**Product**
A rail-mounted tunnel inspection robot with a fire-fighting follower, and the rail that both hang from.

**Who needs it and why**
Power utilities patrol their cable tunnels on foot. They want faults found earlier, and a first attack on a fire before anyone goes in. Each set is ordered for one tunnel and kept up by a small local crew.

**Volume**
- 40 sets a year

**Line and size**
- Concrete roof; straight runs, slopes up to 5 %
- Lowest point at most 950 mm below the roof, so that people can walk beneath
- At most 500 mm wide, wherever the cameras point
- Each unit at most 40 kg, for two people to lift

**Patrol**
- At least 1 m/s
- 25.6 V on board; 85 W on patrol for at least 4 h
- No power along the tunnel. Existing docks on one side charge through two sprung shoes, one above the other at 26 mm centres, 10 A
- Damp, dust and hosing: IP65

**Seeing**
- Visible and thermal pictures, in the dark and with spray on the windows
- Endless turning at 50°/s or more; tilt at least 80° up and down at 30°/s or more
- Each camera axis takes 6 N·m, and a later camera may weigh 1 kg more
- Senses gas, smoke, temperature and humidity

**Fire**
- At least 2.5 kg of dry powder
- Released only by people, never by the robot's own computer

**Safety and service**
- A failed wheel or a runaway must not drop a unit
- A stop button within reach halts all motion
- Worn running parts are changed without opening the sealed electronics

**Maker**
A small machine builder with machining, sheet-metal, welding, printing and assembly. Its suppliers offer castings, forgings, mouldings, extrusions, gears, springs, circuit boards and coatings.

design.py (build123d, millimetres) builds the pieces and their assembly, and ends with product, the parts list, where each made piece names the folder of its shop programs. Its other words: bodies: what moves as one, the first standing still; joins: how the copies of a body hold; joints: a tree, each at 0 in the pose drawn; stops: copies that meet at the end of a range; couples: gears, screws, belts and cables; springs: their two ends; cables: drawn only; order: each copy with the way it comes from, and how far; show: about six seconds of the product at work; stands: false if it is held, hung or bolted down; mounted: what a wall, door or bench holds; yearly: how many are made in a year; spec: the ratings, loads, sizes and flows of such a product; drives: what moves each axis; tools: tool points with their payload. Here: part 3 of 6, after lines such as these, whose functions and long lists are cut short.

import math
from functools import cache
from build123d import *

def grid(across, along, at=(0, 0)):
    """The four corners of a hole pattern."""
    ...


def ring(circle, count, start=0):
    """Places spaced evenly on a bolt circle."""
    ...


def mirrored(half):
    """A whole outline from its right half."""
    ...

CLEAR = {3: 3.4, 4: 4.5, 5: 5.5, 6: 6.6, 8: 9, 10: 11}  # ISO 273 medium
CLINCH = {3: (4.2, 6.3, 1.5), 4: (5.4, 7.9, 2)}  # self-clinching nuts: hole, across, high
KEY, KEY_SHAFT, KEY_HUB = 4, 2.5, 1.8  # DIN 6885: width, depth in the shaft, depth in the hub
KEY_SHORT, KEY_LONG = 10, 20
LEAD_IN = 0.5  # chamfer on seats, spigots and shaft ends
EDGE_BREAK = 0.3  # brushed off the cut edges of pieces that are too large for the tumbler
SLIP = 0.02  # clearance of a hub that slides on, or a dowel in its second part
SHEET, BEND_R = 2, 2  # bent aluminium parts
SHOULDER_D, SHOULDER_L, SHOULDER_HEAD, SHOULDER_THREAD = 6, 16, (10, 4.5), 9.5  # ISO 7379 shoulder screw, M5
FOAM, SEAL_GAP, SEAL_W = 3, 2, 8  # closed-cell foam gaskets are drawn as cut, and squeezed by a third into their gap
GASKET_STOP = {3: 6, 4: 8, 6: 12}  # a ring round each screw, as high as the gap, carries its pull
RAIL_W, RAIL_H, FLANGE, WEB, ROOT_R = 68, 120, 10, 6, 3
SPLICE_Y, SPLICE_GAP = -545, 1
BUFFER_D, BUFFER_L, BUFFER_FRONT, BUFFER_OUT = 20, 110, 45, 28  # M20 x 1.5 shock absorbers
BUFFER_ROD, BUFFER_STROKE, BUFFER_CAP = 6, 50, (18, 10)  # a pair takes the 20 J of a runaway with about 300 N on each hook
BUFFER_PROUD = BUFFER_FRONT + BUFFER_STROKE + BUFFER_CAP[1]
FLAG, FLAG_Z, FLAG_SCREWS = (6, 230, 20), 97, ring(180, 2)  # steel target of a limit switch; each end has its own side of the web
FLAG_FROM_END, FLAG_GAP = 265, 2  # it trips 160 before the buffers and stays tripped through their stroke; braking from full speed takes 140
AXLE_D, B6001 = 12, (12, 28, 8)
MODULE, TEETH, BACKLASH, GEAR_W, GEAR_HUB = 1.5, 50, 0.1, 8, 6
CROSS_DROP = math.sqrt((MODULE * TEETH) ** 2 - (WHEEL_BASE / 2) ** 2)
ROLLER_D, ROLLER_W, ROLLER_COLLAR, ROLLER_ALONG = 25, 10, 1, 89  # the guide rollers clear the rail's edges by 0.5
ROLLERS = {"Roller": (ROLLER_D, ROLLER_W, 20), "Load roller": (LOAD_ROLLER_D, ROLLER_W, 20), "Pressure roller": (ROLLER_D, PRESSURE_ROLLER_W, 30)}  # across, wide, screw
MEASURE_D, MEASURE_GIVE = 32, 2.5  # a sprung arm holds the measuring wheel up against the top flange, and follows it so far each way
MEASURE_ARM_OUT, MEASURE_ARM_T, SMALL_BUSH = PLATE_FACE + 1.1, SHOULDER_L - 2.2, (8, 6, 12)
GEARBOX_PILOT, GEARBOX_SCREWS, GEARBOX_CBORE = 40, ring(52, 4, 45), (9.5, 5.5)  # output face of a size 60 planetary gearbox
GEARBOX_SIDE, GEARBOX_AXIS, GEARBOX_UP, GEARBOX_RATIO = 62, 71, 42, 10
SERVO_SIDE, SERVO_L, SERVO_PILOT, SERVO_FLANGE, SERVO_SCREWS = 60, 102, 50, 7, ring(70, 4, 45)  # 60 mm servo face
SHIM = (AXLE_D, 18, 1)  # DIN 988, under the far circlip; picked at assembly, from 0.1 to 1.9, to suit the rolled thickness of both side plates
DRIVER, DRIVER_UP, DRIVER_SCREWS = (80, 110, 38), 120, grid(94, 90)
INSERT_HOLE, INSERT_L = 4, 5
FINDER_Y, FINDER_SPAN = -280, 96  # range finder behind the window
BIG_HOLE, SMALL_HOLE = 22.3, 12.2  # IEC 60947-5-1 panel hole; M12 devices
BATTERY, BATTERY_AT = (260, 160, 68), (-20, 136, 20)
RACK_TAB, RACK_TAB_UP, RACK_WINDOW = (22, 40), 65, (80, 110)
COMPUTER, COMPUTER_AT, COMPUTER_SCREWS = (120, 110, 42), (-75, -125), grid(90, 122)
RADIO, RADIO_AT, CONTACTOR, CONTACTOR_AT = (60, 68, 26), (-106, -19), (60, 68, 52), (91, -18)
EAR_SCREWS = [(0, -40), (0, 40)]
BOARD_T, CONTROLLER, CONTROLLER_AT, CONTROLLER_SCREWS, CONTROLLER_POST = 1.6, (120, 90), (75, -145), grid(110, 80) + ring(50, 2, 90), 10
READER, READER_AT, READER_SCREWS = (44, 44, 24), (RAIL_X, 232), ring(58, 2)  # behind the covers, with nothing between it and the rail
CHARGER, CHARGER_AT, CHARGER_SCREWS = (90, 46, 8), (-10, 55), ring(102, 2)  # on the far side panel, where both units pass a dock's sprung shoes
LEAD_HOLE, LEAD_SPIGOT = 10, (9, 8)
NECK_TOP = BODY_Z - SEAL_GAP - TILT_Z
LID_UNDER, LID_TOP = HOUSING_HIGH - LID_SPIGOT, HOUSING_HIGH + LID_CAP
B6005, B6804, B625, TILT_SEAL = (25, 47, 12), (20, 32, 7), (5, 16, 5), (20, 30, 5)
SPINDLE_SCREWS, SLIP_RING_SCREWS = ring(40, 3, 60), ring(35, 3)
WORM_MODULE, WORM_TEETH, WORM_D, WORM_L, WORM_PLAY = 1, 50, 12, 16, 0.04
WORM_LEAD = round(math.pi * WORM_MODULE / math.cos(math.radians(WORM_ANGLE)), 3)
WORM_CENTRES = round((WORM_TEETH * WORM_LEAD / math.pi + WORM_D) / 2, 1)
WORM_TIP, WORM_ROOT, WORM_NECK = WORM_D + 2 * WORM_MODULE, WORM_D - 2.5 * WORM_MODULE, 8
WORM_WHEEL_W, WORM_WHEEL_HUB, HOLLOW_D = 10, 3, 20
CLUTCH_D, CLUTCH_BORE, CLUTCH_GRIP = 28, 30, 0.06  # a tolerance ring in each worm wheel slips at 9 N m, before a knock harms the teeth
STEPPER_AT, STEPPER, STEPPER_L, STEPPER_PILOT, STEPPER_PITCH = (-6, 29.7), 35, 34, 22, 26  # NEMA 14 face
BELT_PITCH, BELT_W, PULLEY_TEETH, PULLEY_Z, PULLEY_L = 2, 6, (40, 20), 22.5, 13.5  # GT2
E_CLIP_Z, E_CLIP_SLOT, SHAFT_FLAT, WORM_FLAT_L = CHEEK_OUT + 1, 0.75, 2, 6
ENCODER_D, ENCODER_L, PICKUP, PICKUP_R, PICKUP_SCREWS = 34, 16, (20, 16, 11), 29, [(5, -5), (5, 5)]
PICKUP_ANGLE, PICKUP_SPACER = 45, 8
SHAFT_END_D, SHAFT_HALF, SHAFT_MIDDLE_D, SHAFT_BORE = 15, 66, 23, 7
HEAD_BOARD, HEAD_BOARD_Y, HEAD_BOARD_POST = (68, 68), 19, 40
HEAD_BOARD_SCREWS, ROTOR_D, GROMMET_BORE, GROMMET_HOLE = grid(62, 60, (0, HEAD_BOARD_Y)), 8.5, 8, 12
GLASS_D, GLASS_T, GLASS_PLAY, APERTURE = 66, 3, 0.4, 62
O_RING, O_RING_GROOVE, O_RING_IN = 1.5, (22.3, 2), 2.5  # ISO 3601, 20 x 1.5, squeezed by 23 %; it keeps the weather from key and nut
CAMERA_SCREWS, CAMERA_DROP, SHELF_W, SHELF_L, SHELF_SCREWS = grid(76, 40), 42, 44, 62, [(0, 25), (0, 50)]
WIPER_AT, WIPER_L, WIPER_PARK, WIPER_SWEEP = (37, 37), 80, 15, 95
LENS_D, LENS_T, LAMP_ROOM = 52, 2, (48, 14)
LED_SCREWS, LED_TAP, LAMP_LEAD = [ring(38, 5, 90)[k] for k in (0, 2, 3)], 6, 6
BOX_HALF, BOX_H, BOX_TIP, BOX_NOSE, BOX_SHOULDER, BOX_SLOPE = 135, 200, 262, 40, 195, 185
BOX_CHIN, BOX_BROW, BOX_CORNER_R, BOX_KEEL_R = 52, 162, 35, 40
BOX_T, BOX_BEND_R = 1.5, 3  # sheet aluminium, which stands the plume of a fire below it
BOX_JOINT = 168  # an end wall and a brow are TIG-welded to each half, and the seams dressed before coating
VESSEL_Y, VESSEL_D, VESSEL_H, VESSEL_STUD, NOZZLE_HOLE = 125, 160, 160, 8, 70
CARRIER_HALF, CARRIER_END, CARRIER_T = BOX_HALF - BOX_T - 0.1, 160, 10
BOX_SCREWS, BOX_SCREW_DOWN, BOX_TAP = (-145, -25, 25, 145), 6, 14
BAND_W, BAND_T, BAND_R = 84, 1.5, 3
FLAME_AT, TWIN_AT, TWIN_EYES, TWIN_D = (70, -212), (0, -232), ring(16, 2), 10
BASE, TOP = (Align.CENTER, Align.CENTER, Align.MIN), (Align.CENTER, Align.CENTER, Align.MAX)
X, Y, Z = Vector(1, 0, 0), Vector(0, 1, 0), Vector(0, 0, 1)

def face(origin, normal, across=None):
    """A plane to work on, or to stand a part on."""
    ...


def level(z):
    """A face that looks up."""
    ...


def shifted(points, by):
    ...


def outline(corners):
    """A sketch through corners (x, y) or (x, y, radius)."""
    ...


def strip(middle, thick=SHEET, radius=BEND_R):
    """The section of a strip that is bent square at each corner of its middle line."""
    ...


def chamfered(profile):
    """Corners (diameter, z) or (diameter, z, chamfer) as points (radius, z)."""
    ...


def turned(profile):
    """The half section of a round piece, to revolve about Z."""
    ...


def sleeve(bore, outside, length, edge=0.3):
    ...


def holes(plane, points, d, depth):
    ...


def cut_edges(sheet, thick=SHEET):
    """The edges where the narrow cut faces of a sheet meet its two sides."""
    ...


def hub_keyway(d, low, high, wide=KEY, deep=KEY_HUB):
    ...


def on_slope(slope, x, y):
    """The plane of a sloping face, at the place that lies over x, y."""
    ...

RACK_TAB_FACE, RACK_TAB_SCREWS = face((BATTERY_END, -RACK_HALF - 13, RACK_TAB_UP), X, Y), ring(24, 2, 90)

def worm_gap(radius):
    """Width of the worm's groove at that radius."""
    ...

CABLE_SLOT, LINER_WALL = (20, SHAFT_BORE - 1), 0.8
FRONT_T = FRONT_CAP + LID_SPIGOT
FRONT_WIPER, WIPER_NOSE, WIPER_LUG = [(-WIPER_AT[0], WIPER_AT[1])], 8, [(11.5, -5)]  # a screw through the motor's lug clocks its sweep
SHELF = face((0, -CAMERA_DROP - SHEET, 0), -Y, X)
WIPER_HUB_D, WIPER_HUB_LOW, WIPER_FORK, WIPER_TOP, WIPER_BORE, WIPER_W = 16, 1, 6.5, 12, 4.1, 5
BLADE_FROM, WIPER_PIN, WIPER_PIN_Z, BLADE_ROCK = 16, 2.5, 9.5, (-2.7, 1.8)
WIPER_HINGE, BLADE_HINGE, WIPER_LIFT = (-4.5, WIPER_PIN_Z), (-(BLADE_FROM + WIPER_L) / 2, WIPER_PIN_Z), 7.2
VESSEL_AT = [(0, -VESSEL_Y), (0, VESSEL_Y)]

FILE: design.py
BOX_PLAN = mirrored([(BOX_HALF, 20), (BOX_HALF, -BOX_SHOULDER, BOX_CORNER_R), (BOX_NOSE, -BOX_TIP, BOX_CORNER_R)])
BOX_FLOOR, BOX_RIM_FACE = face((0, 0, 0), -Z, X), level(BOX_H - 0.2)
BOX_CHIN_FACE = face((0, -BOX_SLOPE, 0), Vector(0, -BOX_CHIN, BOX_SLOPE - BOX_TIP).normalized(), X)
BOX_BROW_FACE = face((0, -BOX_SLOPE, BOX_H), Vector(0, BOX_BROW - BOX_H, BOX_TIP - BOX_SLOPE).normalized(), X)
BOX_RIM, BOX_SCREW_UP = BOX_H - 0.5, BOX_H - BOX_SCREW_DOWN


@cache
def box_room():
    """The room inside one end. Wall, chin and brow stand on its faces and meet corner to corner, for an outside weld."""
    with BuildPart() as room:
        with BuildSketch():
            add(outline(BOX_PLAN))
            offset(amount=-BOX_T)
        extrude(amount=BOX_RIM_FACE.origin.Z - BOX_T)
        for slope in (BOX_FLOOR, BOX_CHIN_FACE, BOX_BROW_FACE):
            split(bisect_by=slope.offset(-BOX_T), keep=Keep.BOTTOM)
        fillet(room.edges().group_by(Axis.Z)[0].sort_by(Axis.Y)[0], BOX_KEEL_R - BOX_T)
        split(bisect_by=Plane.XZ.offset(BOX_JOINT))
    return room.part


def box_faces(low, high):
    """The room's faces whose normals rise by between low and high, without the open one."""
    return box_room().faces().filter_by(lambda f: low < f.normal_at().Z < high and f.normal_at().Y < 0.5)


BOX_SECTION = mirrored([(BOX_HALF - BOX_T / 2, BOX_RIM_FACE.origin.Z), (BOX_HALF - BOX_T / 2, BOX_T / 2)])
BOX_HOLES, VESSEL_WAY = [(y, BOX_SCREW_UP) for y in BOX_SCREWS[:2]], VESSEL_D + 6
BOX_RELIEF = (2 * (BOX_BEND_R + 3 * BOX_T), 2)  # at the end of each long bend; it drains the box
BOX_RELIEFS = shifted(ring(2 * BOX_HALF, 2), (0, -BOX_JOINT - BOX_RELIEF[1] / 2))
CHIN_FACES, WALL_FACES, BROW_FACES = (-1.1, -0.1), (-0.1, 0.1), (0.1, 0.99)


@cache
def make_box_half():
    """A trough whose floor runs on as the chin, so that the sensors sit in the piece that is screwed to the carrier."""
    with BuildPart() as half:
        with BuildSketch(Plane.XZ.offset(SPLICE_GAP / 2)):
            add(strip(BOX_SECTION, BOX_T, BOX_BEND_R))
        extrude(amount=BOX_JOINT - SPLICE_GAP / 2)
        chamfer(cut_edges(half, BOX_T).filter_by_position(Axis.Y, BOX_T - BOX_JOINT, 0), EDGE_BREAK)  # the edges of the weld seams stay square
        for side in box_faces(*CHIN_FACES):
            thicken(side, BOX_T)
        with BuildSketch(), Locations(*BOX_RELIEFS):
            SlotOverall(*BOX_RELIEF)
        extrude(amount=BOX_T, mode=Mode.SUBTRACT)
        holes(level(BOX_T), VESSEL_AT[:1], NOZZLE_HOLE, BOX_T)
        holes(Plane.YZ.offset(BOX_HALF), BOX_HOLES, CLEAR[4], 2 * BOX_HALF)
        holes(on_slope(BOX_CHIN_FACE, *FLAME_AT), [(0, 0)], SMALL_HOLE, BOX_T)
        holes(on_slope(BOX_CHIN_FACE, *TWIN_AT), TWIN_EYES, TWIN_D + 0.2, BOX_T)
    return half.part


@cache
def make_box_end():
    with BuildPart() as end:
        for side in box_faces(*WALL_FACES):
            thicken(side, BOX_T)
    return end.part


@cache
def make_box_brow():
    """It lies flat; its notch lets the vessel in."""
    slope = BOX_BROW_FACE.offset(-BOX_T)
    notch = slope.to_local_coords(on_slope(slope, 0, -VESSEL_Y - VESSEL_WAY / 2).origin).Y + VESSEL_WAY / 2
    with BuildPart() as brow:
        extrude(slope.to_local_coords(box_faces(*BROW_FACES)[0]), BOX_T, dir=Z)
        holes(level(BOX_T), [(0, notch)], VESSEL_WAY, BOX_T)
    return brow.part

BAND_SECTION = mirrored([(BOX_HALF + BAND_T / 2, BOX_RIM), (BOX_HALF + BAND_T / 2, -BAND_T / 2)])
BAND_HOLES = [(y, BOX_SCREW_UP) for y in BOX_SCREWS[1:3]]


@cache
def make_seam_strap():
    """Covers the seam between the box's halves and ties them together."""
    with BuildPart() as band:
        with BuildSketch(Plane.XZ):
            add(strip(BAND_SECTION, BAND_T, BAND_R))
        extrude(amount=BAND_W / 2, both=True)
        chamfer(cut_edges(band, BAND_T), EDGE_BREAK)
        holes(Plane.YZ.offset(BOX_HALF + BAND_T), BAND_HOLES, CLEAR[4], 2 * (BOX_HALF + BAND_T))
    return band.part


# ================================================================ standard parts
CAP_HEAD = {3: (5.5, 3, 2.5), 4: (7, 4, 3), 5: (8.5, 5, 4), 6: (10, 6, 5)}  # ISO 4762: across, high, key
BUTTON_HEAD = {3: (5.7, 1.65, 2), 4: (7.6, 2.2, 2.5), 5: (9.5, 2.75, 3)}  # ISO 7380
SUNK_HEAD = {3: (6.72, 1.86, 2), 4: (8.96, 2.48, 2.5), 5: (11.2, 3.1, 3), 6: (13.44, 3.72, 4)}  # ISO 10642
HEXAGON = {6: (10, 4, 5.2), 8: (13, 5.3, 6.8), 10: (16, 6.4, 8.4)}  # across flats, ISO 4017 head, ISO 4032 nut
INNER_RING = {B6001: 17.1, B6005: 32, B6804: 23.8, B625: 8.5}


def round_piece(profile):
    with BuildPart() as piece:
        revolve(turned(profile), Axis.Z)
    return piece.part


def hexagon(plane, flats, height, mode=Mode.ADD):
    with BuildSketch(plane) as sketch:
        RegularPolygon(flats / 2, 6, major_radius=False)
    extrude(sketch.sketch, height, mode=mode)


def shank(m, length):
    return [(0, -length), (m, -length, 0.1 * m)]


@cache
def make_cap_screw(m, length):
    head, high, key = CAP_HEAD[m]
    with BuildPart() as screw:
        revolve(turned([*shank(m, length), (m, 0), (head, 0), (head, high, 0.1 * m), (0, high)]), Axis.Z)
        hexagon(level(high), key, -high / 2, Mode.SUBTRACT)
    return screw.part


@cache
def make_button_screw(m, length):
    head, high, key = BUTTON_HEAD[m]
    with BuildPart() as screw:
        revolve(turned([*shank(m, length), (m, 0), (head, 0), (head, high), (0, high)]), Axis.Z)
        fillet(screw.edges().group_by(Axis.Z)[-1], 0.85 * high)
        hexagon(level(high), key, -0.6 * high, Mode.SUBTRACT)
    return screw.part


@cache
def make_countersunk_screw(m, length):
    head, high, key = SUNK_HEAD[m]
    with BuildPart() as screw:
        revolve(turned([*shank(m, length), (m, -high), (head, 0), (0, 0)]), Axis.Z)
        hexagon(level(0), key, -0.7 * high, Mode.SUBTRACT)
    return screw.part


@cache
def make_shoulder_screw():
    """Its shoulder stands on z = 0."""
    (head, high), d = SHOULDER_HEAD, SHOULDER_D - SLIP
    with BuildPart() as screw:
        revolve(turned([*shank(5, SHOULDER_THREAD), (5, 0), (d, 0), (d, SHOULDER_L), (head, SHOULDER_L), (head, SHOULDER_L + high, 0.5), (0, SHOULDER_L + high)]), Axis.Z)
        hexagon(level(SHOULDER_L + high), 3, -high / 2, Mode.SUBTRACT)
    return screw.part


@cache
def make_set_screw(m, length):
    with BuildPart() as screw:
        revolve(turned([*shank(m, length), (m, 0), (0, 0)]), Axis.Z)
        hexagon(level(0), m / 2, -0.4 * length, Mode.SUBTRACT)
    return screw.part


@cache
def make_rod(m, length):
    return round_piece([*shank(m, length), (m, 0), (0, 0)])


@cache
def make_bolt(m, length):
    with BuildPart() as bolt:
        add(make_rod(m, length))
        hexagon(level(0), *HEXAGON[m][:2])
    return bolt.part


def hexagon_nut(m, flats, high):
    with BuildPart() as nut:
        hexagon(level(0), flats, high)
        revolve(turned([(m, 0), (1.2 * flats, 0, 0.1 * flats), (1.2 * flats, high, 0.1 * flats), (m, high)] if high > 5 else sleeve(m, 2 * flats, high, 0.1)), Axis.Z, mode=Mode.INTERSECT)
    return nut.part


@cache
def make_nut(m):
    return hexagon_nut(m, HEXAGON[m][0], HEXAGON[m][2])


LOCK_NUT, LOCK_NUT_H = {12: 15, 22: 26}, 2.5


@cache
def make_lock_nut(m):
    return hexagon_nut(m, LOCK_NUT[m], LOCK_NUT_H)


RING_NUT = {HOLLOW_D: (32, 6), SHAFT_END_D: (25, 5)}  # DIN 981 KM4 and KM2


@cache
def make_ring_nut(m):
    across, high = RING_NUT[m]
    with BuildPart() as nut:
        revolve(turned([(m, 0), (across, 0, 0.5), (across, high, 1.5), (m, high)]), Axis.Z)
        with PolarLocations(across / 2, 4):
            Box(4, 4, high, align=BASE, mode=Mode.SUBTRACT)
    return nut.part


@cache
def make_wheel_washer():
    return round_piece(sleeve(5.3, 15, 1, 0.05))


@cache
def make_dowel(d, length):
    return round_piece([(0, 0), (d, 0, 0.1 * d), (d, length, 0.1 * d), (0, length)])


@cache
def make_key(length):
    with BuildPart() as key:
        with BuildSketch():
            SlotOverall(length, KEY)
        extrude(amount=KEY)
    return key.part


@cache
def make_circlip(groove):
    """DIN 471, as it sits in its groove."""
    lugs = ring(6.6, 2)
    with BuildPart() as clip:
        with BuildSketch():
            with Locations((0, 0.4)):
                Circle(groove / 2 + 1.4)
            with Locations(*shifted(lugs, (0, -groove / 2 - 0.6))):
                Circle(1.7)
                Circle(0.8, mode=Mode.SUBTRACT)
            Circle(groove / 2, mode=Mode.SUBTRACT)
            Rectangle(3.3, groove, align=(Align.CENTER, Align.MAX), mode=Mode.SUBTRACT)
        extrude(amount=1)
    return clip.part


@cache
def make_shim():
    return round_piece(sleeve(*SHIM, 0.05))


@cache
def make_e_clip():
    with BuildPart() as clip:
        with BuildSketch():
            Circle(4.5)
            Circle(2, mode=Mode.SUBTRACT)
            Rectangle(5, 3.4, align=(Align.MIN, Align.CENTER), mode=Mode.SUBTRACT)
        extrude(amount=0.7)
    return clip.part


@cache
def make_inner_ring(size):
    """ISO 492: the bore lies at the low end of its tolerance."""
    return round_piece(sleeve(size[0] - (0.01 if size[0] > 10 else 0.005), INNER_RING[size], size[2], 0.2))


@cache
def make_outer_ring(size):
    return round_piece(sleeve(INNER_RING[size] + 0.6, *size[1:]))


@cache
def make_flanged_outer_ring():
    bore, wide = INNER_RING[B625] + 0.6, B625[2]
    return round_piece([(bore, 0), (B625[1], 0, 0.3), (B625[1], wide - 1), (18, wide - 1), (18, wide), (bore, wide)])


@cache
def make_lip_seal(size):
    """Its air side lies on z = 0."""
    shaft, bore, wide = size
    return round_piece([(shaft + 3, 0), (bore, 0, 0.3), (bore, wide, 0.3), (bore - 2.5, wide), (bore - 2.5, 0.3 * wide), (shaft + 4, 0.3 * wide), (shaft + 4, 0.95 * wide), (shaft + 2.5, 0.95 * wide), (shaft, 0.72 * wide), (shaft + 2.5, 0.3 * wide)])


@cache
def make_o_ring(bore):
    with BuildPart() as seal:
        Torus((bore + O_RING) / 2, O_RING / 2)
    return seal.part


@cache
def make_bush(bore, outside, length, flange):
    return round_piece([(bore + 0.06, 1 - length), (outside, 1 - length, 0.4), (outside, 0), (flange, 0), (flange, 1), (bore + 0.06, 1)])


@cache
def make_tolerance_ring():
    return round_piece(sleeve(CLUTCH_D - CLUTCH_GRIP, CLUTCH_BORE + CLUTCH_GRIP, WORM_WHEEL_W, 0.2))


@cache
def make_clinch_nut(m):
    hole, across, high = CLINCH[m]
    return round_piece([(m, -0.9), (hole, -0.9), (hole, 0), (across, 0), (across, high), (m, high)])


@cache
def make_gasket_stop(m):
    return round_piece(sleeve(CLEAR[m], GASKET_STOP[m], SEAL_GAP, 0.1))


@cache
def make_insert():
    return round_piece([(3, -INSERT_L), (INSERT_HOLE, -INSERT_L), (INSERT_HOLE, 0), (3, 0)])


STUD_L = 6


@cache
def make_standoff(length):
    with BuildPart() as post:
        hexagon(level(0), 5.5, length)
        add(make_rod(3, STUD_L))
        holes(level(length), [(0, 0)], 3, STUD_L)
    return post.part


@cache
def make_pickup_spacer():
    return round_piece(sleeve(3.2, 6, PICKUP_SPACER, 0.2))


GLAND_H = 25


@cache
def make_gland():
    with BuildPart() as gland:
        hexagon(level(0), 19, 3.5)
        revolve(turned([(0, -8), (16, -8), (16, 0), (15, 0), (15, 5.5), (21, 5.5), (21, GLAND_H, 3), (0, GLAND_H)]), Axis.Z)
        holes(level(GLAND_H), [(0, 0)], 8, GLAND_H + 8)
    return gland.part


@cache
def make_grommet():
    """It is stretched over the slip ring's stem."""
    return round_piece([(GROMMET_BORE, -2), (16, -2, 0.6), (16, 0), (GROMMET_HOLE, 0), (GROMMET_HOLE, BOARD_T), (16, BOARD_T), (16, BOARD_T + 2, 0.6), (GROMMET_BORE, BOARD_T + 2)])


@cache
def make_slot_liner():
    """Guards the ribbons at the edge of the tilt shaft's slot; they are bedded in it with silicone."""
    with BuildPart() as liner:
        with BuildSketch(level(SHAFT_BORE / 2)):
            SlotOverall(*CABLE_SLOT)
            SlotOverall(CABLE_SLOT[0] - 2 * LINER_WALL, CABLE_SLOT[1] - 2 * LINER_WALL, mode=Mode.SUBTRACT)
        extrude(amount=(SHAFT_MIDDLE_D - SHAFT_BORE) / 2 - 0.3)
    return liner.part


BUFFER_GUIDE, BUFFER_NUT = 20, (26, 6)


@cache
def make_buffer_body():
    """It points along +Z, from the stop angle's face at z = 0."""
    back, floor = BUFFER_FRONT - BUFFER_L, BUFFER_FRONT - BUFFER_GUIDE - BUFFER_STROKE
    return round_piece([(0, back), (BUFFER_D, back, 1), (BUFFER_D, BUFFER_FRONT, 1), (BUFFER_ROD + 0.05, BUFFER_FRONT), (BUFFER_ROD + 0.05, floor), (0, floor)])


@cache
def make_buffer_plunger():
    inner, neck = BUFFER_FRONT - BUFFER_GUIDE, BUFFER_FRONT + BUFFER_STROKE
    return round_piece([(0, inner), (BUFFER_ROD, inner), (BUFFER_ROD, neck), (BUFFER_CAP[0], neck), (BUFFER_CAP[0], BUFFER_PROUD, 1.5), (0, BUFFER_PROUD)])


@cache
def make_buffer_nut():
    return hexagon_nut(BUFFER_D, *BUFFER_NUT)


# ================================================================ bought units: carriage
def block(size, corner=2, z=0):
    """A housing with round corners that stands on z."""
    with BuildSketch(level(z)) as sketch:
        RectangleRounded(size[0], size[1], corner)
    extrude(sketch.sketch, size[2])


def sockets(plane, points, d=12, high=6):
    """Keyed round connectors."""
    with Locations(plane), Locations(*points):
        Cylinder(d / 2, high, align=BASE)


def ears(points, thick, m, wide=12):
    """Fixing lugs on z = 0."""
    with BuildSketch() as sketch:
        for x, y in points:
            with Locations((x / 2, y) if abs(x) > abs(y) else (x, y / 2)):
                RectangleRounded(*((abs(x) + wide, wide) if abs(x) > abs(y) else (wide, abs(y) + wide)), 2)
        with Locations(*points):
            Circle(CLEAR[m] / 2, mode=Mode.SUBTRACT)
    extrude(sketch.sketch, thick)


@cache
def make_roller_tyre(kind):
    return round_piece(sleeve(10.4, *ROLLERS[kind][:2], 0.8))


@cache
def make_roller_bush(kind):
    return round_piece(sleeve(6.05, 10, ROLLERS[kind][1] + 2 * ROLLER_COLLAR, 0.2))


GEARBOX_TAP, SERVO_SHAFT, SERVO_SHAFT_L = 12, 14, 28
SERVO_KEY, SERVO_KEY_SHAFT, SERVO_KEY_HUB = 5, 3, 2.3  # DIN 6885 for a 14 mm shaft
GEARBOX_INPUT = face((0, GEARBOX_UP, GEARBOX_AXIS), Y, X)
SERVO_PLUGS, HUB_SCREW, OUTPUT_SCREW = (60, 90), face((-12, 0, -20), -X), face((-10, 0, 22), -X)


@cache
def make_gearbox_case():
    """Its output face lies on z = 0; the motor stands on +Y."""
    with BuildPart() as case:
        block((GEARBOX_SIDE, GEARBOX_SIDE, 14), 6)
        revolve(turned([(0, -3), (GEARBOX_PILOT, -3, LEAD_IN), (GEARBOX_PILOT, 0), (SERVO_SIDE, 0), (SERVO_SIDE, GEARBOX_AXIS), (0, GEARBOX_AXIS)]), Axis.Z)
        with BuildSketch(GEARBOX_INPUT):
            RectangleRounded(GEARBOX_SIDE, GEARBOX_SIDE, 4)
        extrude(amount=-GEARBOX_UP - GEARBOX_SIDE / 2)
        holes(face((0, 0, -3), -Z), [(0, 0)], 20.2, GEARBOX_AXIS)
        holes(face((0, 0, 0), -Z), GEARBOX_SCREWS, 5, GEARBOX_TAP)
        holes(GEARBOX_INPUT, [(0, 0)], SERVO_PILOT, 3.5)
        holes(GEARBOX_INPUT, [(0, 0)], 24.2, 52.2)
        holes(GEARBOX_INPUT, SERVO_SCREWS, 5, GEARBOX_TAP)
        holes(Plane(GEARBOX_INPUT.location * HUB_SCREW.location).offset(20), [(0, 0)], 6, 21)  # for the set screws' keys
        holes(face((0, -SERVO_SIDE / 2, OUTPUT_SCREW.origin.Z), -Y), [(0, 0)], 6, 21)
    return case.part


@cache
def make_gearbox_output():
    with BuildPart() as output:
        revolve(turned([(AXLE_D + SLIP, -3, LEAD_IN), (20, -3), (20, GEARBOX_AXIS - 12.2), (0, GEARBOX_AXIS - 12.2), (0, 34), (AXLE_D + SLIP, 34)]), Axis.Z)
        hub_keyway(AXLE_D, -3, 32)
        holes(OUTPUT_SCREW, [(0, 0)], 4, 5)
    return output.part


@cache
def make_gearbox_input():
    with BuildPart() as hub:
        revolve(turned([(0, -52), (24, -52), (24, -4), (SERVO_SHAFT + SLIP, -4, LEAD_IN), (SERVO_SHAFT + SLIP, -SERVO_SHAFT_L - 1), (0, -SERVO_SHAFT_L - 1)]), Axis.Z)
        hub_keyway(SERVO_SHAFT, -SERVO_SHAFT_L, -4, SERVO_KEY, SERVO_KEY_HUB)
        holes(HUB_SCREW, [(0, 0)], 4, 6)
    return hub.part


@cache
def make_servo_stator():
    """Its flange lies on z = 0; brake and encoder are at the far end."""
    with BuildPart() as stator:
        with BuildSketch():
            Rectangle(SERVO_SIDE, SERVO_SIDE)
        extrude(amount=SERVO_L)
        chamfer(stator.edges().filter_by(Axis.Z), 18)
        block((SERVO_SIDE, SERVO_SIDE, SERVO_FLANGE), 3)
        Cylinder(SERVO_PILOT / 2, 3, align=TOP)
        sockets(face((-SERVO_SIDE / 2, 0, 0), -X, Z), [(z, 0) for z in SERVO_PLUGS], 15, 12)
        holes(level(SERVO_FLANGE), SERVO_SCREWS, CLEAR[5], SERVO_FLANGE)
        holes(face((0, 0, -3), -Z), [(0, 0)], SERVO_SHAFT + 0.1, 83)
    return stator.part


@cache
def make_servo_rotor():
    with BuildPart() as rotor:
        revolve(turned([(0, -SERVO_SHAFT_L), (SERVO_SHAFT, -SERVO_SHAFT_L, LEAD_IN), (SERVO_SHAFT, 79.9), (0, 79.9)]), Axis.Z)
        with BuildSketch(face((SERVO_SHAFT / 2 - SERVO_KEY_SHAFT, 0, -16), X, Z)):
            SlotOverall(KEY_LONG, SERVO_KEY)
        extrude(amount=SERVO_KEY)
    return rotor.part


DRIVER_PLUGS, DRIVER_PLUG_Z, DRIVER_FLANGE = (-25, -5, 15, 33), 8.5, 3


@cache
def make_servo_driver():
    wide, tall, deep = DRIVER
    with BuildPart() as driver:
        block((wide + 24, tall, DRIVER_FLANGE))
        block(DRIVER)
        with Locations((0, 0, deep)), GridLocations(8, 0, 9, 1):
            Box(4.5, tall, 12, align=TOP, mode=Mode.SUBTRACT)  # cooling fins
        for s in (1, -1):
            sockets(face((s * wide / 2, 0, DRIVER_PLUG_Z), X * s, Y), [(up, 0) for up in (DRIVER_PLUGS if s < 0 else DRIVER_PLUGS[1:3])], 10, 4)
        holes(level(DRIVER_FLANGE), DRIVER_SCREWS, CLEAR[4], DRIVER_FLANGE)
    return driver.part


ODOMETER_OUT, ODOMETER_L, ODOMETER_NOSE, ODOMETER_FLAT = MEASURE_ARM_OUT + MEASURE_ARM_T, 28, 24, 2.5
MEASURE_OUT, MEASURE_W, MEASURE_L, MEASURE_RIM = 25, 7, 12, 18
MEASURE_SCREW = face((0, 7, 9.5), Y)
LIMIT_OUT = [WEB / 2 + FLAG[0] + FLAG_GAP + along for along in (0, 60)]  # the gap is set by the switch's thread


@cache
def make_odometer_case():
    return round_piece([(6.1, -ODOMETER_NOSE), (12, -ODOMETER_NOSE, LEAD_IN), (12, 0), (26, 0), (26, ODOMETER_L, 1), (0, ODOMETER_L), (0, 20), (6.1, 20)])


@cache
def make_odometer_shaft():
    tip = MEASURE_OUT - ODOMETER_OUT
    with BuildPart() as shaft:
        revolve(turned([(0, tip), (6, tip, 0.3), (6, 19.9), (0, 19.9)]), Axis.Z)
        with Locations((0, ODOMETER_FLAT, tip)):
            Box(6, 1, MEASURE_L, align=(Align.CENTER, Align.MIN, Align.MIN), mode=Mode.SUBTRACT)
    return shaft.part


@cache
def make_measuring_hub():
    with BuildPart() as hub:
        revolve(turned([(6 + SLIP, 0, 0.3), (MEASURE_RIM, 0), (MEASURE_RIM, MEASURE_W), (14, MEASURE_W), (14, MEASURE_L, 0.3), (6 + SLIP, MEASURE_L)]), Axis.Z)
        holes(MEASURE_SCREW, [(0, 0)], 3, 6)
    return hub.part


@cache
def make_measuring_tyre():
    return round_piece([(MEASURE_RIM, 0), (MEASURE_D, 0, 1), (MEASURE_D, MEASURE_W, 1), (MEASURE_RIM, MEASURE_W)])


@cache
def make_limit_switch():
    return round_piece([(0, LIMIT_OUT[0]), (12, LIMIT_OUT[0], LEAD_IN), (12, LIMIT_OUT[1], 1), (0, LIMIT_OUT[1])])


# ================================================================ bought units: body
EAR_T = 2


def eared_box(size, screws, plugs=()):
    """A cased unit with two or four lugs; plugs: the faces and places of its connectors. Without any, its lead leaves by a sealed spigot in its base."""
    with BuildPart() as unit:
        block(size, 4)
        chamfer(unit.edges().group_by(Axis.Z)[-1], 1)
        ears(screws, EAR_T, 4)
        for plane, points in plugs:
            sockets(plane, points, 10, 3)
        if not plugs:
            sockets(face((0, 0, 0), -Z), [(0, 0)], *LEAD_SPIGOT)
    return unit.part


BATTERY_PLUGS = [(-50, 12), (-15, 24), (20, 38), (55, 52)]  # traction, charging, control, switch; they face the service opening
CONTACTOR_PLUGS = [(-19, -10), (-19, 22), (15, -18), (15, 14)]  # traction out and in, stop button, controller
RADIO_PLUGS = [(-15, -18), (-15, 18), (15, -18), (15, 18)]  # controller, antenna, Ethernet, relay
COMPUTER_PLUGS = [(-25, 30), (25, 30), (40, 14)]


BATTERY_FACE = Plane.YZ.offset(BATTERY[0] / 2)


@cache
def make_battery():
    """It is drawn out by the lug that holds it."""
    lug = (RACK_TAB_FACE.origin.Y, RACK_TAB_UP - BATTERY_AT[2])
    with BuildPart() as battery:
        Box(*BATTERY, align=BASE)
        fillet(battery.edges(), 3)
        with BuildSketch(BATTERY_FACE), Locations(lug):
            with Locations((8, 0)):
                RectangleRounded(34, RACK_TAB[1], 4)
            with Locations(*RACK_TAB_SCREWS):
                Circle(CLEAR[4] / 2, mode=Mode.SUBTRACT)
        extrude(amount=EAR_T)
        sockets(BATTERY_FACE, BATTERY_PLUGS, 14, 3)
    return battery.part


@cache
def make_computer():
    return eared_box(COMPUTER, COMPUTER_SCREWS, [(face((-COMPUTER[0] / 2, 0, 0), -X, -Y), [(-y, z) for y, z in COMPUTER_PLUGS])])


@cache
def make_radio():
    return eared_box(RADIO, EAR_SCREWS, [(level(RADIO[2]), RADIO_PLUGS)])


@cache
def make_contactor():
    return eared_box(CONTACTOR, EAR_SCREWS, [(level(CONTACTOR[2]), CONTACTOR_PLUGS)])


@cache
def make_tag_reader():
    return eared_box(READER, READER_SCREWS)


CONTACT, CONTACT_AT, CHARGER_RAMP = (62, 14, 3), [(x, y, CHARGER[2]) for x, y in ring(26, 2, 90)], 12


@cache
def make_charging_block():
    """A shoe rides up either end."""
    long, wide, high = CHARGER
    with BuildPart() as body:
        with BuildSketch(Plane.XZ):
            add(outline(mirrored([(long / 2, 0), (long / 2, EAR_T), (long / 2 - CHARGER_RAMP, high)])))
        extrude(amount=wide / 2, both=True)
        ears(CHARGER_SCREWS, EAR_T, 4)
        sockets(face((0, 0, 0), -Z), [(0, 0)], *LEAD_SPIGOT)
        with Locations(*CONTACT_AT):
            add(make_charging_contact(), mode=Mode.SUBTRACT)
    return body.part


@cache
def make_charging_contact():
    """Its foot is moulded into the block."""
    long, wide, high = CONTACT
    with BuildPart() as contact:
        with BuildSketch(Plane.XZ):
            add(outline(mirrored([(long / 2, -high / 2), (long / 2, 0), (long / 2 - 4, high / 2)])))
        extrude(amount=wide / 2, both=True)
        with Locations((0, 0, -high / 2)):
            Box(long + 2, wide + 2, 1, align=TOP)
    return contact.part


FINDER = (80, 34, 30)


@cache
def make_range_finder():
    """Its two lenses look along -Z."""
    with BuildPart() as finder:
        block(FINDER, 4)
        ears(ring(FINDER_SPAN, 2), EAR_T, 3, 10)
        sockets(face((0, 0, 0), -Z), ring(40, 2), 26, 5)
    return finder.part


STOP_PANEL, STOP_HEAD, STOP_RISE, STOP_TRAVEL = 13, (40, 19), 39, 5


@cache
def make_stop_body():
    return round_piece([(0, -STOP_PANEL), (22, -STOP_PANEL), (22, 0), (29.5, 0), (29.5, 11, 1), (18.3, 11), (18.3, 5), (0, 5)])


@cache
def make_stop_head():
    with BuildPart() as head:
        with Locations((0, 0, STOP_RISE)):
            Cylinder(STOP_HEAD[0] / 2, STOP_HEAD[1], align=TOP)
        fillet(head.edges().group_by(Axis.Z)[-1], STOP_HEAD[1] / 2)
        fillet(head.edges().group_by(Axis.Z)[0], 1.5)
        with Locations((0, 0, 5 + STOP_TRAVEL)):
            Cylinder(9, STOP_RISE - STOP_HEAD[1], align=BASE)
    return head.part


@cache
def make_stop_nut():
    with BuildPart() as nut:
        revolve(turned(sleeve(22, 29, 6, 0.2)), Axis.Z)
        holes(level(6), ring(29, 12), 3, 6)
    return nut.part


@cache
def make_stop_contacts():
    with BuildPart() as contacts:
        block((29.5, 29.5, 6), 2, -STOP_PANEL - 6)
        with Locations(*[(x, y, -STOP_PANEL - 6) for x, y in ring(10, 2)]):
            Box(9.7, 38, 28, align=TOP)
    return contacts.part


STEM_L, SHORT_STEM_L = 20, 10


def panel_device(m, stem, head):
    """A threaded stem below z = 0, and the outline of what stands out of the panel."""
    return round_piece([(0, -stem), (m, -stem, LEAD_IN), (m, 0), *head])


@cache
def make_ultrasonic_probe():
    return panel_device(22, STEM_L, [(25, 0), (25, 1.5, 0.6), (17, 1.5), (17, 1), (0, 1)])


@cache
def make_power_button():
    return panel_device(22, STEM_L, [(25, 0), (25, 2, 1), (18, 2), (14, 1.2), (0, 1.2)])


@cache
def make_key_switch():
    with BuildPart() as switch:
        add(panel_device(22, STEM_L, [(28, 0), (28, 4, 1), (0, 4)]))
        with Locations((0, 0, 4)):
            Box(2, 9, 4, align=TOP, mode=Mode.SUBTRACT)
    return switch.part


SOCKET_L, SOCKET_INSERT, SOCKET_MOUTH, SOCKET_FLOOR = 10, 8.2, 10.4, 4
SOCKET_KEYWAYS = {"A": (45,), "B": (20, 70)}  # M12 codings of IEC 61076-2-101


@cache
def make_panel_socket(coding):
    with BuildPart() as body:
        add(panel_device(12, SHORT_STEM_L, [(16, 0), (16, 3), (12, 3), (12, SOCKET_L, 0.3), (SOCKET_MOUTH, SOCKET_L), (SOCKET_MOUTH, SOCKET_FLOOR), (SOCKET_INSERT, SOCKET_FLOOR),
                                            (SOCKET_INSERT, SOCKET_L), (0, SOCKET_L)]))
        for angle in SOCKET_KEYWAYS[coding]:
            holes(level(SOCKET_L), ring(SOCKET_INSERT, 1, angle), 2, SOCKET_L - SOCKET_FLOOR)
    return body.part


@cache
def make_body_vent():
    """Its membrane lets the body breathe, and keeps water out."""
    with BuildPart() as vent:
        add(panel_device(12, SHORT_STEM_L, [(15, 0), (15, 6, 1), (0, 6)]))
        hexagon(level(0), 16, 3)
        holes(face((0, 0, -SHORT_STEM_L), -Z), [(0, 0)], 6, SHORT_STEM_L + 3)
    return vent.part


@cache
def make_flame_sensor():
    return panel_device(22, STEM_L, [(28, 0), (28, 6, 2), (18, 6), (18, 4.5), (0, 4.5)])


@cache
def make_climate_probe():
    with BuildPart() as probe:
        add(panel_device(22, STEM_L, [(26, 0), (26, 3, 0.5), (20, 3), (20, 24, 1.5), (0, 24)]))
        with Locations((0, 0, 14)), PolarLocations(10, 6):
            Box(4, 3, 13, mode=Mode.SUBTRACT)
    return probe.part


@cache
def make_gas_probe():
    with BuildPart() as probe:
        add(panel_device(12, SHORT_STEM_L, [(16, 0), (16, 14), (14, 14), (14, 38, 2), (0, 38)]))
        hexagon(level(0), 17, 6)
    return probe.part


@cache
def make_smoke_sensor():
    with BuildPart() as sensor:
        add(panel_device(12, SHORT_STEM_L, [(42, 0), (42, 10, 2), (0, 10)]))
        with Locations((0, 0, 5)), PolarLocations(21, 8):
            Box(6, 9, 4, mode=Mode.SUBTRACT)
    return sensor.part


@cache
def make_beacon():
    with BuildPart() as beacon:
        add(panel_device(12, SHORT_STEM_L, [(38, 0), (38, 10), (36, 10), (36, 34), (0, 34)]))
        fillet(beacon.edges().group_by(Axis.Z)[-1], 10)
    return beacon.part


@cache
def make_status_lamp():
    return panel_device(12, SHORT_STEM_L, [(16, 0), (16, 8, 3), (0, 8)])


@cache
def make_antenna():
    return panel_device(12, SHORT_STEM_L, [(18, 0), (18, 17, 2), (0, 17)])


@cache
def make_spark_sensor():
    return panel_device(12, SHORT_STEM_L, [(18, 0), (18, 5, 1), (10, 5), (10, 4), (0, 4)])


TWIN_L = 12


@cache
def make_heat_sensor():
    with BuildPart() as sensor:
        with BuildSketch(level(-BOX_T)):
            SlotOverall(30, 14)
        extrude(amount=BOX_T - TWIN_L)
        with Locations(*TWIN_EYES):
            Cylinder(TWIN_D / 2, BOX_T, align=TOP)
        holes(level(0), TWIN_EYES, 7, 1)
    return sensor.part


VALVE_DROP, VALVE_THREAD, GAUGE_AT = 70, (24, 12), (0, -19, -VESSEL_H - 48)


@cache
def make_vessel():
    """It hangs by its stud from z = 0."""
    with BuildPart() as vessel:
        with Locations((0, 0, -8)):
            Cylinder(VESSEL_D / 2, VESSEL_H - 8, align=TOP)
        fillet(vessel.edges(), 50)
        revolve(turned([(0, -10), (36, -10), (36, 0), (VESSEL_STUD, 0), (VESSEL_STUD, CARRIER_T - 0.5, 0.8), (0, CARRIER_T - 0.5)]), Axis.Z)
        holes(face((0, 0, -VESSEL_H), -Z), [(0, 0)], VALVE_THREAD[0], VALVE_THREAD[1] + 3)
    return vessel.part


@cache
def make_vessel_valve():
    """Release valve, sprinkler frame with its deflector, and pressure gauge."""
    low = -VESSEL_H - VALVE_DROP
    with BuildPart() as valve:
        revolve(turned([(0, low + 22), (20, low + 22, 2), (20, low + 40), (32, low + 40, 1), (32, -VESSEL_H), (VALVE_THREAD[0], -VESSEL_H), (VALVE_THREAD[0], VALVE_THREAD[1] - VESSEL_H),
                        (0, VALVE_THREAD[1] - VESSEL_H)]), Axis.Z)
        with BuildSketch(Plane.XZ):
            with Locations((0, low + 15)):
                Ellipse(13, 14)
                Ellipse(10, 11, mode=Mode.SUBTRACT)
        extrude(amount=2, both=True)
        block((24, 24, 2), 11.9, low)
        with Locations(face(GAUGE_AT, -Y)):
            Cylinder(13, 8, align=BASE)
            Cylinder(4, 12, align=TOP)
    return valve.part


# ================================================================ bought units: head
WORM_WHEEL_R, WORM_WHEEL_D, WORM_WHEEL_PLAY = WORM_TEETH * WORM_LEAD / 2 / math.pi, 53, 0.1


def worm_wheel_gap(z):
    """The section, z from the wheel's middle, of the gap that the worm's thread rolls out on +X; reach is measured from the worm's axis."""
    def flank(reach, side):
        return side * (WORM_LEAD - worm_gap(math.hypot(reach, z)) + WORM_WHEEL_PLAY) / 2 + WORM_LEAD * math.atan2(z, reach) / 2 / math.pi

    def rolled(reach, side, touching=True):
        slope = (flank(reach + 0.01, side) - flank(reach, side)) / 0.01
        along = (WORM_CENTRES - reach - WORM_WHEEL_R) / slope * touching
        return Vector(WORM_CENTRES - reach, along, z).rotate(Axis.Z, math.degrees((flank(reach, side) - along) / WORM_WHEEL_R))

    deep, shallow = math.sqrt((WORM_TIP / 2 + 0.25) ** 2 - z**2), WORM_ROOT / 2 - 0.25
    left, right = ([rolled(reach, side) for reach in (deep - 0.2, (deep - 0.2 + shallow) / 2, shallow)] for side in (1, -1))
    roots = [right[0], rolled(deep, -1, False), rolled(deep, 1, False), left[0]]
    edges = [Edge.make_line(a, b) for a, b in zip(roots, roots[1:])]
    return Face(Wire(edges + [Edge.make_three_point_arc(*left), Edge.make_line(left[2], right[2]), Edge.make_three_point_arc(*right[::-1])]))


@cache
def make_worm_wheel():
    """Throated, so that its teeth meet the worm along lines; a gap lies on +Y."""
    with BuildPart() as gap:
        loft([worm_wheel_gap(k * (WORM_WHEEL_W + 0.2) / 4) for k in range(-2, 3)])
    with BuildPart() as wheel:
        with BuildSketch(Plane.XZ):
            with Locations((0, -WORM_WHEEL_W / 2)):
                Polygon(*chamfered(sleeve(CLUTCH_BORE, WORM_WHEEL_D, WORM_WHEEL_W)), align=None)
            with Locations((WORM_CENTRES, 0)):
                Circle(WORM_D / 2 - WORM_MODULE, mode=Mode.SUBTRACT)
        revolve(axis=Axis.Z)
        with PolarLocations(0, WORM_TEETH, 90):
            add(gap.part, mode=Mode.SUBTRACT)
    return wheel.part


STEPPER_TAP, STEPPER_SHAFT_L = 4.5, 19


@cache
def make_stepper_case():
    with BuildPart() as case:
        Box(STEPPER, STEPPER, STEPPER_L, align=TOP)
        chamfer(case.edges().filter_by(Axis.Z), 4)
        Cylinder(STEPPER_PILOT / 2, 2, align=BASE)
        holes(level(2), [(0, 0)], B625[0] + 0.1, STEPPER_L - 2)
        holes(level(0), grid(STEPPER_PITCH, STEPPER_PITCH), 3, STEPPER_TAP)
    return case.part


@cache
def make_stepper_shaft():
    with BuildPart() as shaft:
        revolve(turned([(0, 4.1 - STEPPER_L), (B625[0], 4.1 - STEPPER_L), (B625[0], STEPPER_SHAFT_L, 0.3), (0, STEPPER_SHAFT_L)]), Axis.Z)
        with Locations((SHAFT_FLAT, 0, STEPPER_SHAFT_L)):
            Box(1, B625[0], 14, align=(Align.MIN, Align.CENTER, Align.MAX), mode=Mode.SUBTRACT)
    return shaft.part


PULLEY_R = [teeth * BELT_PITCH / 2 / math.pi for teeth in PULLEY_TEETH]
BELT_LAND, BELT_BACK, BELT_TOOTH, PULLEY_FLANGE, PULLEY_HUB, PULLEY_SCREW_Z = 0.25, 0.4, 0.75, 0.8, 13, 11
BELT_Z = PULLEY_FLANGE + (BELT_W + 1) / 2


@cache
def make_pulley(teeth):
    """A groove and the set screw lie on +X."""
    tip, top = teeth * BELT_PITCH / math.pi - 2 * BELT_LAND, 2 * BELT_Z
    with BuildPart() as pulley:
        revolve(turned([(B625[0], 0), (tip + 3.5, 0), (tip + 3.5, PULLEY_FLANGE), (tip, PULLEY_FLANGE), (tip, top - PULLEY_FLANGE), (tip + 3.5, top - PULLEY_FLANGE), (tip + 3.5, top), (PULLEY_HUB, top),
                        (PULLEY_HUB, PULLEY_L, 0.3), (B625[0], PULLEY_L)]), Axis.Z)
        with BuildSketch(level(PULLEY_FLANGE)):
            with PolarLocations(tip / 2, teeth):
                SlotOverall(2 * BELT_TOOTH, 1.3)
        extrude(amount=BELT_W + 1, mode=Mode.SUBTRACT)
        holes(face((PULLEY_HUB / 2, 0, PULLEY_SCREW_Z), X), [(0, 0)], 3, PULLEY_HUB / 2)
    return pulley.part


BELT_CENTRES = math.hypot(*STEPPER_AT)
BELT_SLANT = math.asin((PULLEY_R[0] - PULLEY_R[1]) / BELT_CENTRES)
BELT_RUN, BELT_WRAP = BELT_CENTRES * math.cos(BELT_SLANT), [r * (math.pi + 2 * s * BELT_SLANT) for r, s in zip(PULLEY_R, (1, -1))]
BELT_TEETH = round((2 * BELT_RUN + sum(BELT_WRAP)) / BELT_PITCH)


def on_belt(along):
    """A place on the pitch line, clockwise from where it leaves the large pulley; its X points outward."""
    start = math.pi / 2 - BELT_SLANT
    small = min(max(along - BELT_RUN, 0), BELT_WRAP[1])
    large = max(along - 2 * BELT_RUN - BELT_WRAP[1], 0)
    turn = math.degrees(start - small / PULLEY_R[1] - large / PULLEY_R[0])
    if large or not small:
        return Rot(0, 0, turn) * Pos(PULLEY_R[0], 0 if large else -along)
    return Pos(BELT_CENTRES, 0) * Rot(0, 0, turn) * Pos(PULLEY_R[1], BELT_RUN + small - along)


@cache
def make_belt():
    """The large pulley lies at the origin, the small one on +X."""
    with BuildPart() as belt:
        with BuildSketch(level(-BELT_W / 2)):
            for grow, mode in ((BELT_BACK, Mode.ADD), (-BELT_LAND, Mode.SUBTRACT)):
                ends = [(on_belt(along) * Pos(grow, 0)).position for along in (0, BELT_RUN, BELT_RUN + BELT_WRAP[1], 2 * BELT_RUN + BELT_WRAP[1])]
                with BuildLine():
                    Line(*ends[:2])
                    ThreePointArc(ends[1], (BELT_CENTRES + PULLEY_R[1] + grow, 0), ends[2])
                    Line(*ends[2:])
                    ThreePointArc(ends[3], (-PULLEY_R[0] - grow, 0), ends[0])
                make_face(mode=mode)
            with Locations(*[on_belt(k * BELT_PITCH) * Pos(-BELT_LAND - 0.1, 0) for k in range(BELT_TEETH)]):
                Circle(0.55)
        extrude(amount=BELT_W)
    return belt.part

@cache
def make_encoder_ring():
    """Its narrow end bears on a 6804, its wide end on a 6005."""
    with BuildPart() as encoder:
        revolve(turned([(HOLLOW_D + SLIP, 0, 0.3), (23.5, 0), (23.5, 1), (ENCODER_D, 1), (ENCODER_D, 8), (30, 8), (30, ENCODER_L), (HOLLOW_D + SLIP, ENCODER_L, 0.3)]), Axis.Z)
        hub_keyway(HOLLOW_D, 0, ENCODER_L)
    return encoder.part


PICKUP_TAP = 9


@cache
def make_pickup():
    """It stands on z = 0, PICKUP_R from the ring's axis, and reads toward -X."""
    with BuildPart() as pickup:
        block(PICKUP)
        with Locations((ENCODER_D / 2 + 0.4 - PICKUP_R, 0, 2)):
            Box(4, 8, PICKUP[2] - 3, align=(Align.MIN, Align.CENTER, Align.MIN))
        holes(face((0, 0, 0), -Z, X), PICKUP_SCREWS, 3, PICKUP_TAP)
    return pickup.part


SLIP_RING_H, SLIP_RING_FLANGE = 31, 3
HEAD_BOARD_Z = LID_UNDER - HEAD_BOARD_POST


@cache
def make_slip_ring_stator():
    with BuildPart() as stator:
        revolve(turned([(ROTOR_D + 0.1, 0), (44, 0), (44, SLIP_RING_FLANGE), (22, SLIP_RING_FLANGE), (22, SLIP_RING_H, 1), (0, SLIP_RING_H), (0, 26), (ROTOR_D + 0.1, 26)]), Axis.Z)
        holes(level(SLIP_RING_FLANGE), SLIP_RING_SCREWS, CLEAR[3], SLIP_RING_FLANGE)
    return stator.part


@cache
def make_slip_ring_rotor():
    """Its stem takes the leads down through the spindle, and is turned by the head board's grommet."""
    low = HEAD_BOARD_Z - BOARD_T - 2.5 - NECK_TOP
    return round_piece([(0, low), (ROTOR_D, low, 1), (ROTOR_D, 25.9), (0, 25.9)])


@cache
def make_vent_plug():
    with BuildPart() as vent:
        revolve(turned([(2, -6), (6, -6, LEAD_IN), (6, 0), (9, 0), (9, 5, 1), (0, 5), (0, 3), (2, 3)]), Axis.Z)
        hexagon(level(0), 10, 2)
    return vent.part


CAMERA_TOP, CAMERA_FROM, CAMERA_TAP = 22, 5, 5


def camera(length):
    """It looks along -Z and stands on the bracket's shelf."""
    with BuildPart() as body:
        with Locations((0, (CAMERA_TOP - CAMERA_DROP) / 2, CAMERA_FROM)):
            Box(SHELF_W, CAMERA_TOP + CAMERA_DROP, length, align=BASE)
        chamfer(body.edges().filter_by(Axis.Z), 2)
        revolve(turned([(0, -6), (36, -6), (42, -8), (54, -8, 1), (54, CAMERA_FROM), (0, CAMERA_FROM)]), Axis.Z)
        holes(SHELF.offset(-SHEET), SHELF_SCREWS, 3, CAMERA_TAP)
    return body.part


ZOOM_L, THERMAL_L = 72, 56


@cache
def make_zoom_camera():
    return camera(ZOOM_L)


@cache
def make_thermal_camera():
    return camera(THERMAL_L)


@cache
def make_pod_window():
    return round_piece(sleeve(0, GLASS_D, GLASS_T)[1:3] + [(0, GLASS_T), (0, 0)])


WIPER_MOTOR_L, WIPER_SHAFT, WIPER_FLAT = 44, 4, 1.5


@cache
def make_wiper_motor():
    """Its sealed nose points to -Z."""
    nose, (x, y) = WIPER_NOSE - SLIP, WIPER_LUG[0]
    with BuildPart() as motor:
        revolve(turned([(0, -FRONT_T), (nose, -FRONT_T, LEAD_IN), (nose, 0), (16, 0), (16, WIPER_MOTOR_L, 1), (0, WIPER_MOTOR_L)]), Axis.Z)
        with BuildSketch():
            SlotCenterPoint((x / 2, y / 2), (x, y), 7)
        extrude(amount=EAR_T)
        holes(level(EAR_T), WIPER_LUG, 3.2, EAR_T)
        holes(level(10), [(0, 0)], WIPER_SHAFT + 0.1, FRONT_T + 10)
    return motor.part


@cache
def make_wiper_shaft():
    tip = 0.1 - FRONT_T - WIPER_FORK
    with BuildPart() as shaft:
        revolve(turned([(0, tip), (WIPER_SHAFT, tip, 0.3), (WIPER_SHAFT, 9.9), (0, 9.9)]), Axis.Z)
        with Locations((-WIPER_FLAT, 0, tip)):
            Box(1, WIPER_SHAFT, WIPER_FORK - WIPER_HUB_LOW, align=(Align.MAX, Align.CENTER, Align.MIN), mode=Mode.SUBTRACT)
    return shaft.part


BLADE_H, YOKE_W = 4, WIPER_W + 2.2


@cache
def make_wiper_blade():
    with BuildPart() as blade:
        with BuildSketch(Plane.XZ.offset(BLADE_FROM)):
            add(outline(mirrored([(0.3, -0.1), (0.3, 1.5), (1.5, 2.5), (1.5, BLADE_H)])))
        extrude(amount=WIPER_L - BLADE_FROM)
    return blade.part


@cache
def make_wiper_yoke():
    """The blade's back; it rocks on a pin at its middle, so that the lip bears evenly."""
    with BuildPart() as yoke:
        with Locations((0, BLADE_HINGE[0], BLADE_H)):
            Box(3.6, WIPER_L - BLADE_FROM, 2, align=BASE)
            Box(YOKE_W, 6, WIPER_TOP - BLADE_H, align=BASE)
        with Locations((0, BLADE_HINGE[0], BLADE_H + 2)):
            Box(WIPER_W + 0.2, 6, WIPER_TOP, align=BASE, mode=Mode.SUBTRACT)
        holes(Plane.YZ.offset(YOKE_W / 2), [BLADE_HINGE], WIPER_PIN + 0.05, YOKE_W)
    return yoke.part


LED_AT = ring(31, 5, -90)


@cache
def make_led_board():
    with BuildPart() as board:
        Cylinder(LAMP_ROOM[0] / 2 - 0.5, BOARD_T, align=BASE)
        holes(level(BOARD_T), LED_SCREWS, 3.2, BOARD_T)
    return board.part


@cache
def make_led_optics():
    with BuildPart() as optics:
        with Locations(level(BOARD_T)):
            with Locations(*LED_AT):
                Cone(3, 7, 9, align=BASE)
            Cylinder(4, 9, align=BASE)
        with Locations(level(BOARD_T + 8)), PolarLocations(7, 5, -90):
            Box(10, 3, 1, align=BASE)
    return optics.part


# ================================================================ putting together
# Every screw, stud and nut is set with a thread locker that hand tools undo; the machined flanges of caps, hubs and lamp feet get anaerobic sealant.
# Spur gears and worms are packed with lithium grease before their housings are closed.
PLACES, BODIES, JOINS = {}, {"rail": []}, []
JOINTS, STOPS, COUPLES, SPRINGS, DRIVES, CABLES = [], [], [], [], [], []
HERE, FLIP, TURN_OVER = Location(), Rot(180, 0, 0), Rot(0, 180, 0)


def point(place, at=(0, 0, 0)):
    return [round(c, 4) for c in (place * Pos(at)).position]


def direction(place, way):
    return [round(c, 6) for c in (place * Pos(way)).position - place.position]


class Bench:
    """Pieces that are put together in one place, step by step. Places are given in the bench's frame, ways in the piece's."""

    def __init__(self, body, frame=HERE):
        self.body, self.frame, self.steps = body, frame, []

    def copy(self, piece, place, body=None):
        PLACES.setdefault(piece, []).append(self.frame * place)
        name = f"{piece}-{len(PLACES[piece])}"
        BODIES.setdefault(body or self.body, []).append(name)
        return name

    def step(self, names, place, way, travel):
        if isinstance(way, list):
            self.steps.append({"put": names, "path": [direction(self.frame * place, move) for move in way]})
        elif isinstance(way, str):
            self.steps.append({"put": names, "in_place": way})
        else:
            self.steps.append({"put": names, "from": direction(self.frame * place, way), "travel": travel} if self.steps else {"put": names})

    def put(self, piece, place=HERE, way=Z, travel=30, body=None, **joins):
        name = self.copy(piece, place, body)
        self.step([name], place, way, travel)
        JOINS.extend([name, other, kind] for kind, other in joins.items())
        return name

    def each(self, piece, plane, points, way=Z, travel=30, place=HERE, **joins):
        """Copies on a face, all in one step."""
        places = [place * plane.location * Pos(*at) for at in points]
        names = [self.copy(piece, at) for at in places]
        self.step(names, places[0], way, travel)
        JOINS.extend([name, other, kind] for kind, other in joins.items() for name in names)
        return names

    def screws(self, kind, m, length, plane, points, place=HERE, **joins):
        return self.each(f"{kind} M{m}x{length}", plane, points, Z, length + 2, place, **joins)

    def unit(self, parts, place, way=Z, travel=30):
        """A bought unit; parts: (piece, body) or (piece, body, its place in the unit)."""
        names = [self.copy(piece, place * (at[0] if at else HERE), body) for piece, body, *at in parts]
        self.step(names, place, way, travel)
        return names

    def add(self, other, way=Z, travel=30):
        """What was put together on another bench; the way is in that bench's frame."""
        group = f"group {len(GROUPS) + 1}"
        GROUPS.append(group)
        move = {"path": [direction(other.frame, leg) for leg in way]} if isinstance(way, list) else {"from": direction(other.frame, way), "travel": travel} if self.steps else {}
        self.steps += [{"group": group, "steps": other.steps}, {"put": ["@" + group], **move}]


GROUPS = []
CAP, BUTTON, SUNK, BOLT = "Cap screw", "Button screw", "Countersunk screw", "Bolt"


def joint(name, kind, on, place, axis=Z, **more):
    """The body that it moves has the joint's name."""
    JOINTS.append({"name": name, "type": kind, "on": on, "moves": name, "at": point(place), "axis": direction(place, axis), **more})
    return name


def bearing(bench, number, place, turning, seat=None, shaft=None, way=Z):
    """Presses a bearing into its seat, or onto its shaft; gives its inner ring."""
    inner, outer = bench.unit([(f"Bearing {number} inner ring", turning), (f"Bearing {number} outer ring", None)], place, way, 50)
    JOINS.extend([race, other, "press"] for race, other in ((outer, seat), (inner, shaft)) if other)
    return inner


def spring(copy, place, length, fixed, moving):
    SPRINGS.append({"copy": copy, "from": [fixed, point(place)], "to": [moving, point(place, (0, 0, length))]})


def cable(d, frame, *legs, finish="black rubber"):
    """legs: a body, then the corners that lie on it; each corner is rounded at a little over three diameters."""
    corners, body = [], None
    for leg in legs:
        if isinstance(leg, str):
            body = leg
        else:
            corners.append((body, Vector(point(frame, leg))))
    through = []
    for k, ((body, a), (next_body, b)) in enumerate(zip(corners, corners[1:])):
        way, length = (b - a).normalized(), (b - a).length
        ends = (0 if k == 0 else 3.3 * d, 0 if k == len(corners) - 2 else 3.3 * d)
        if sum(ends) < length - d:
            marks = [(body, a + way * ends[0]), (next_body, b - way * ends[1])]
        else:
            marks = [(body, a + way * (length * ends[0] / sum(ends)))]
        through += [[on, [round(c, 2) for c in at], [round(c, 4) for c in way]] for on, at in marks]
    CABLES.append({"d": d, "finish": finish, "through": through})


# ---------------------------------------------------------------- carriage
def roller(bench, kind, name, place):
    _, wide, screw = ROLLERS[kind]
    joint(name, "hinge", bench.body, bench.frame * place)
    tyre, _ = bench.unit([(f"{kind} tyre", name, Pos(0, 0, ROLLER_COLLAR)), (f"{kind} bush", None)], place, travel=15)
    bench.screws(CAP, 6, screw, level(wide + 2 * ROLLER_COLLAR), [(0, 0)], place)
    return tyre


def gear_turn(at):
    """How a wheel's gear stands to mesh with the pinion, whose key is up."""
    return 2 * math.degrees(math.atan2(CROSS_DROP, at[0])) + 90 - 180 / TEETH
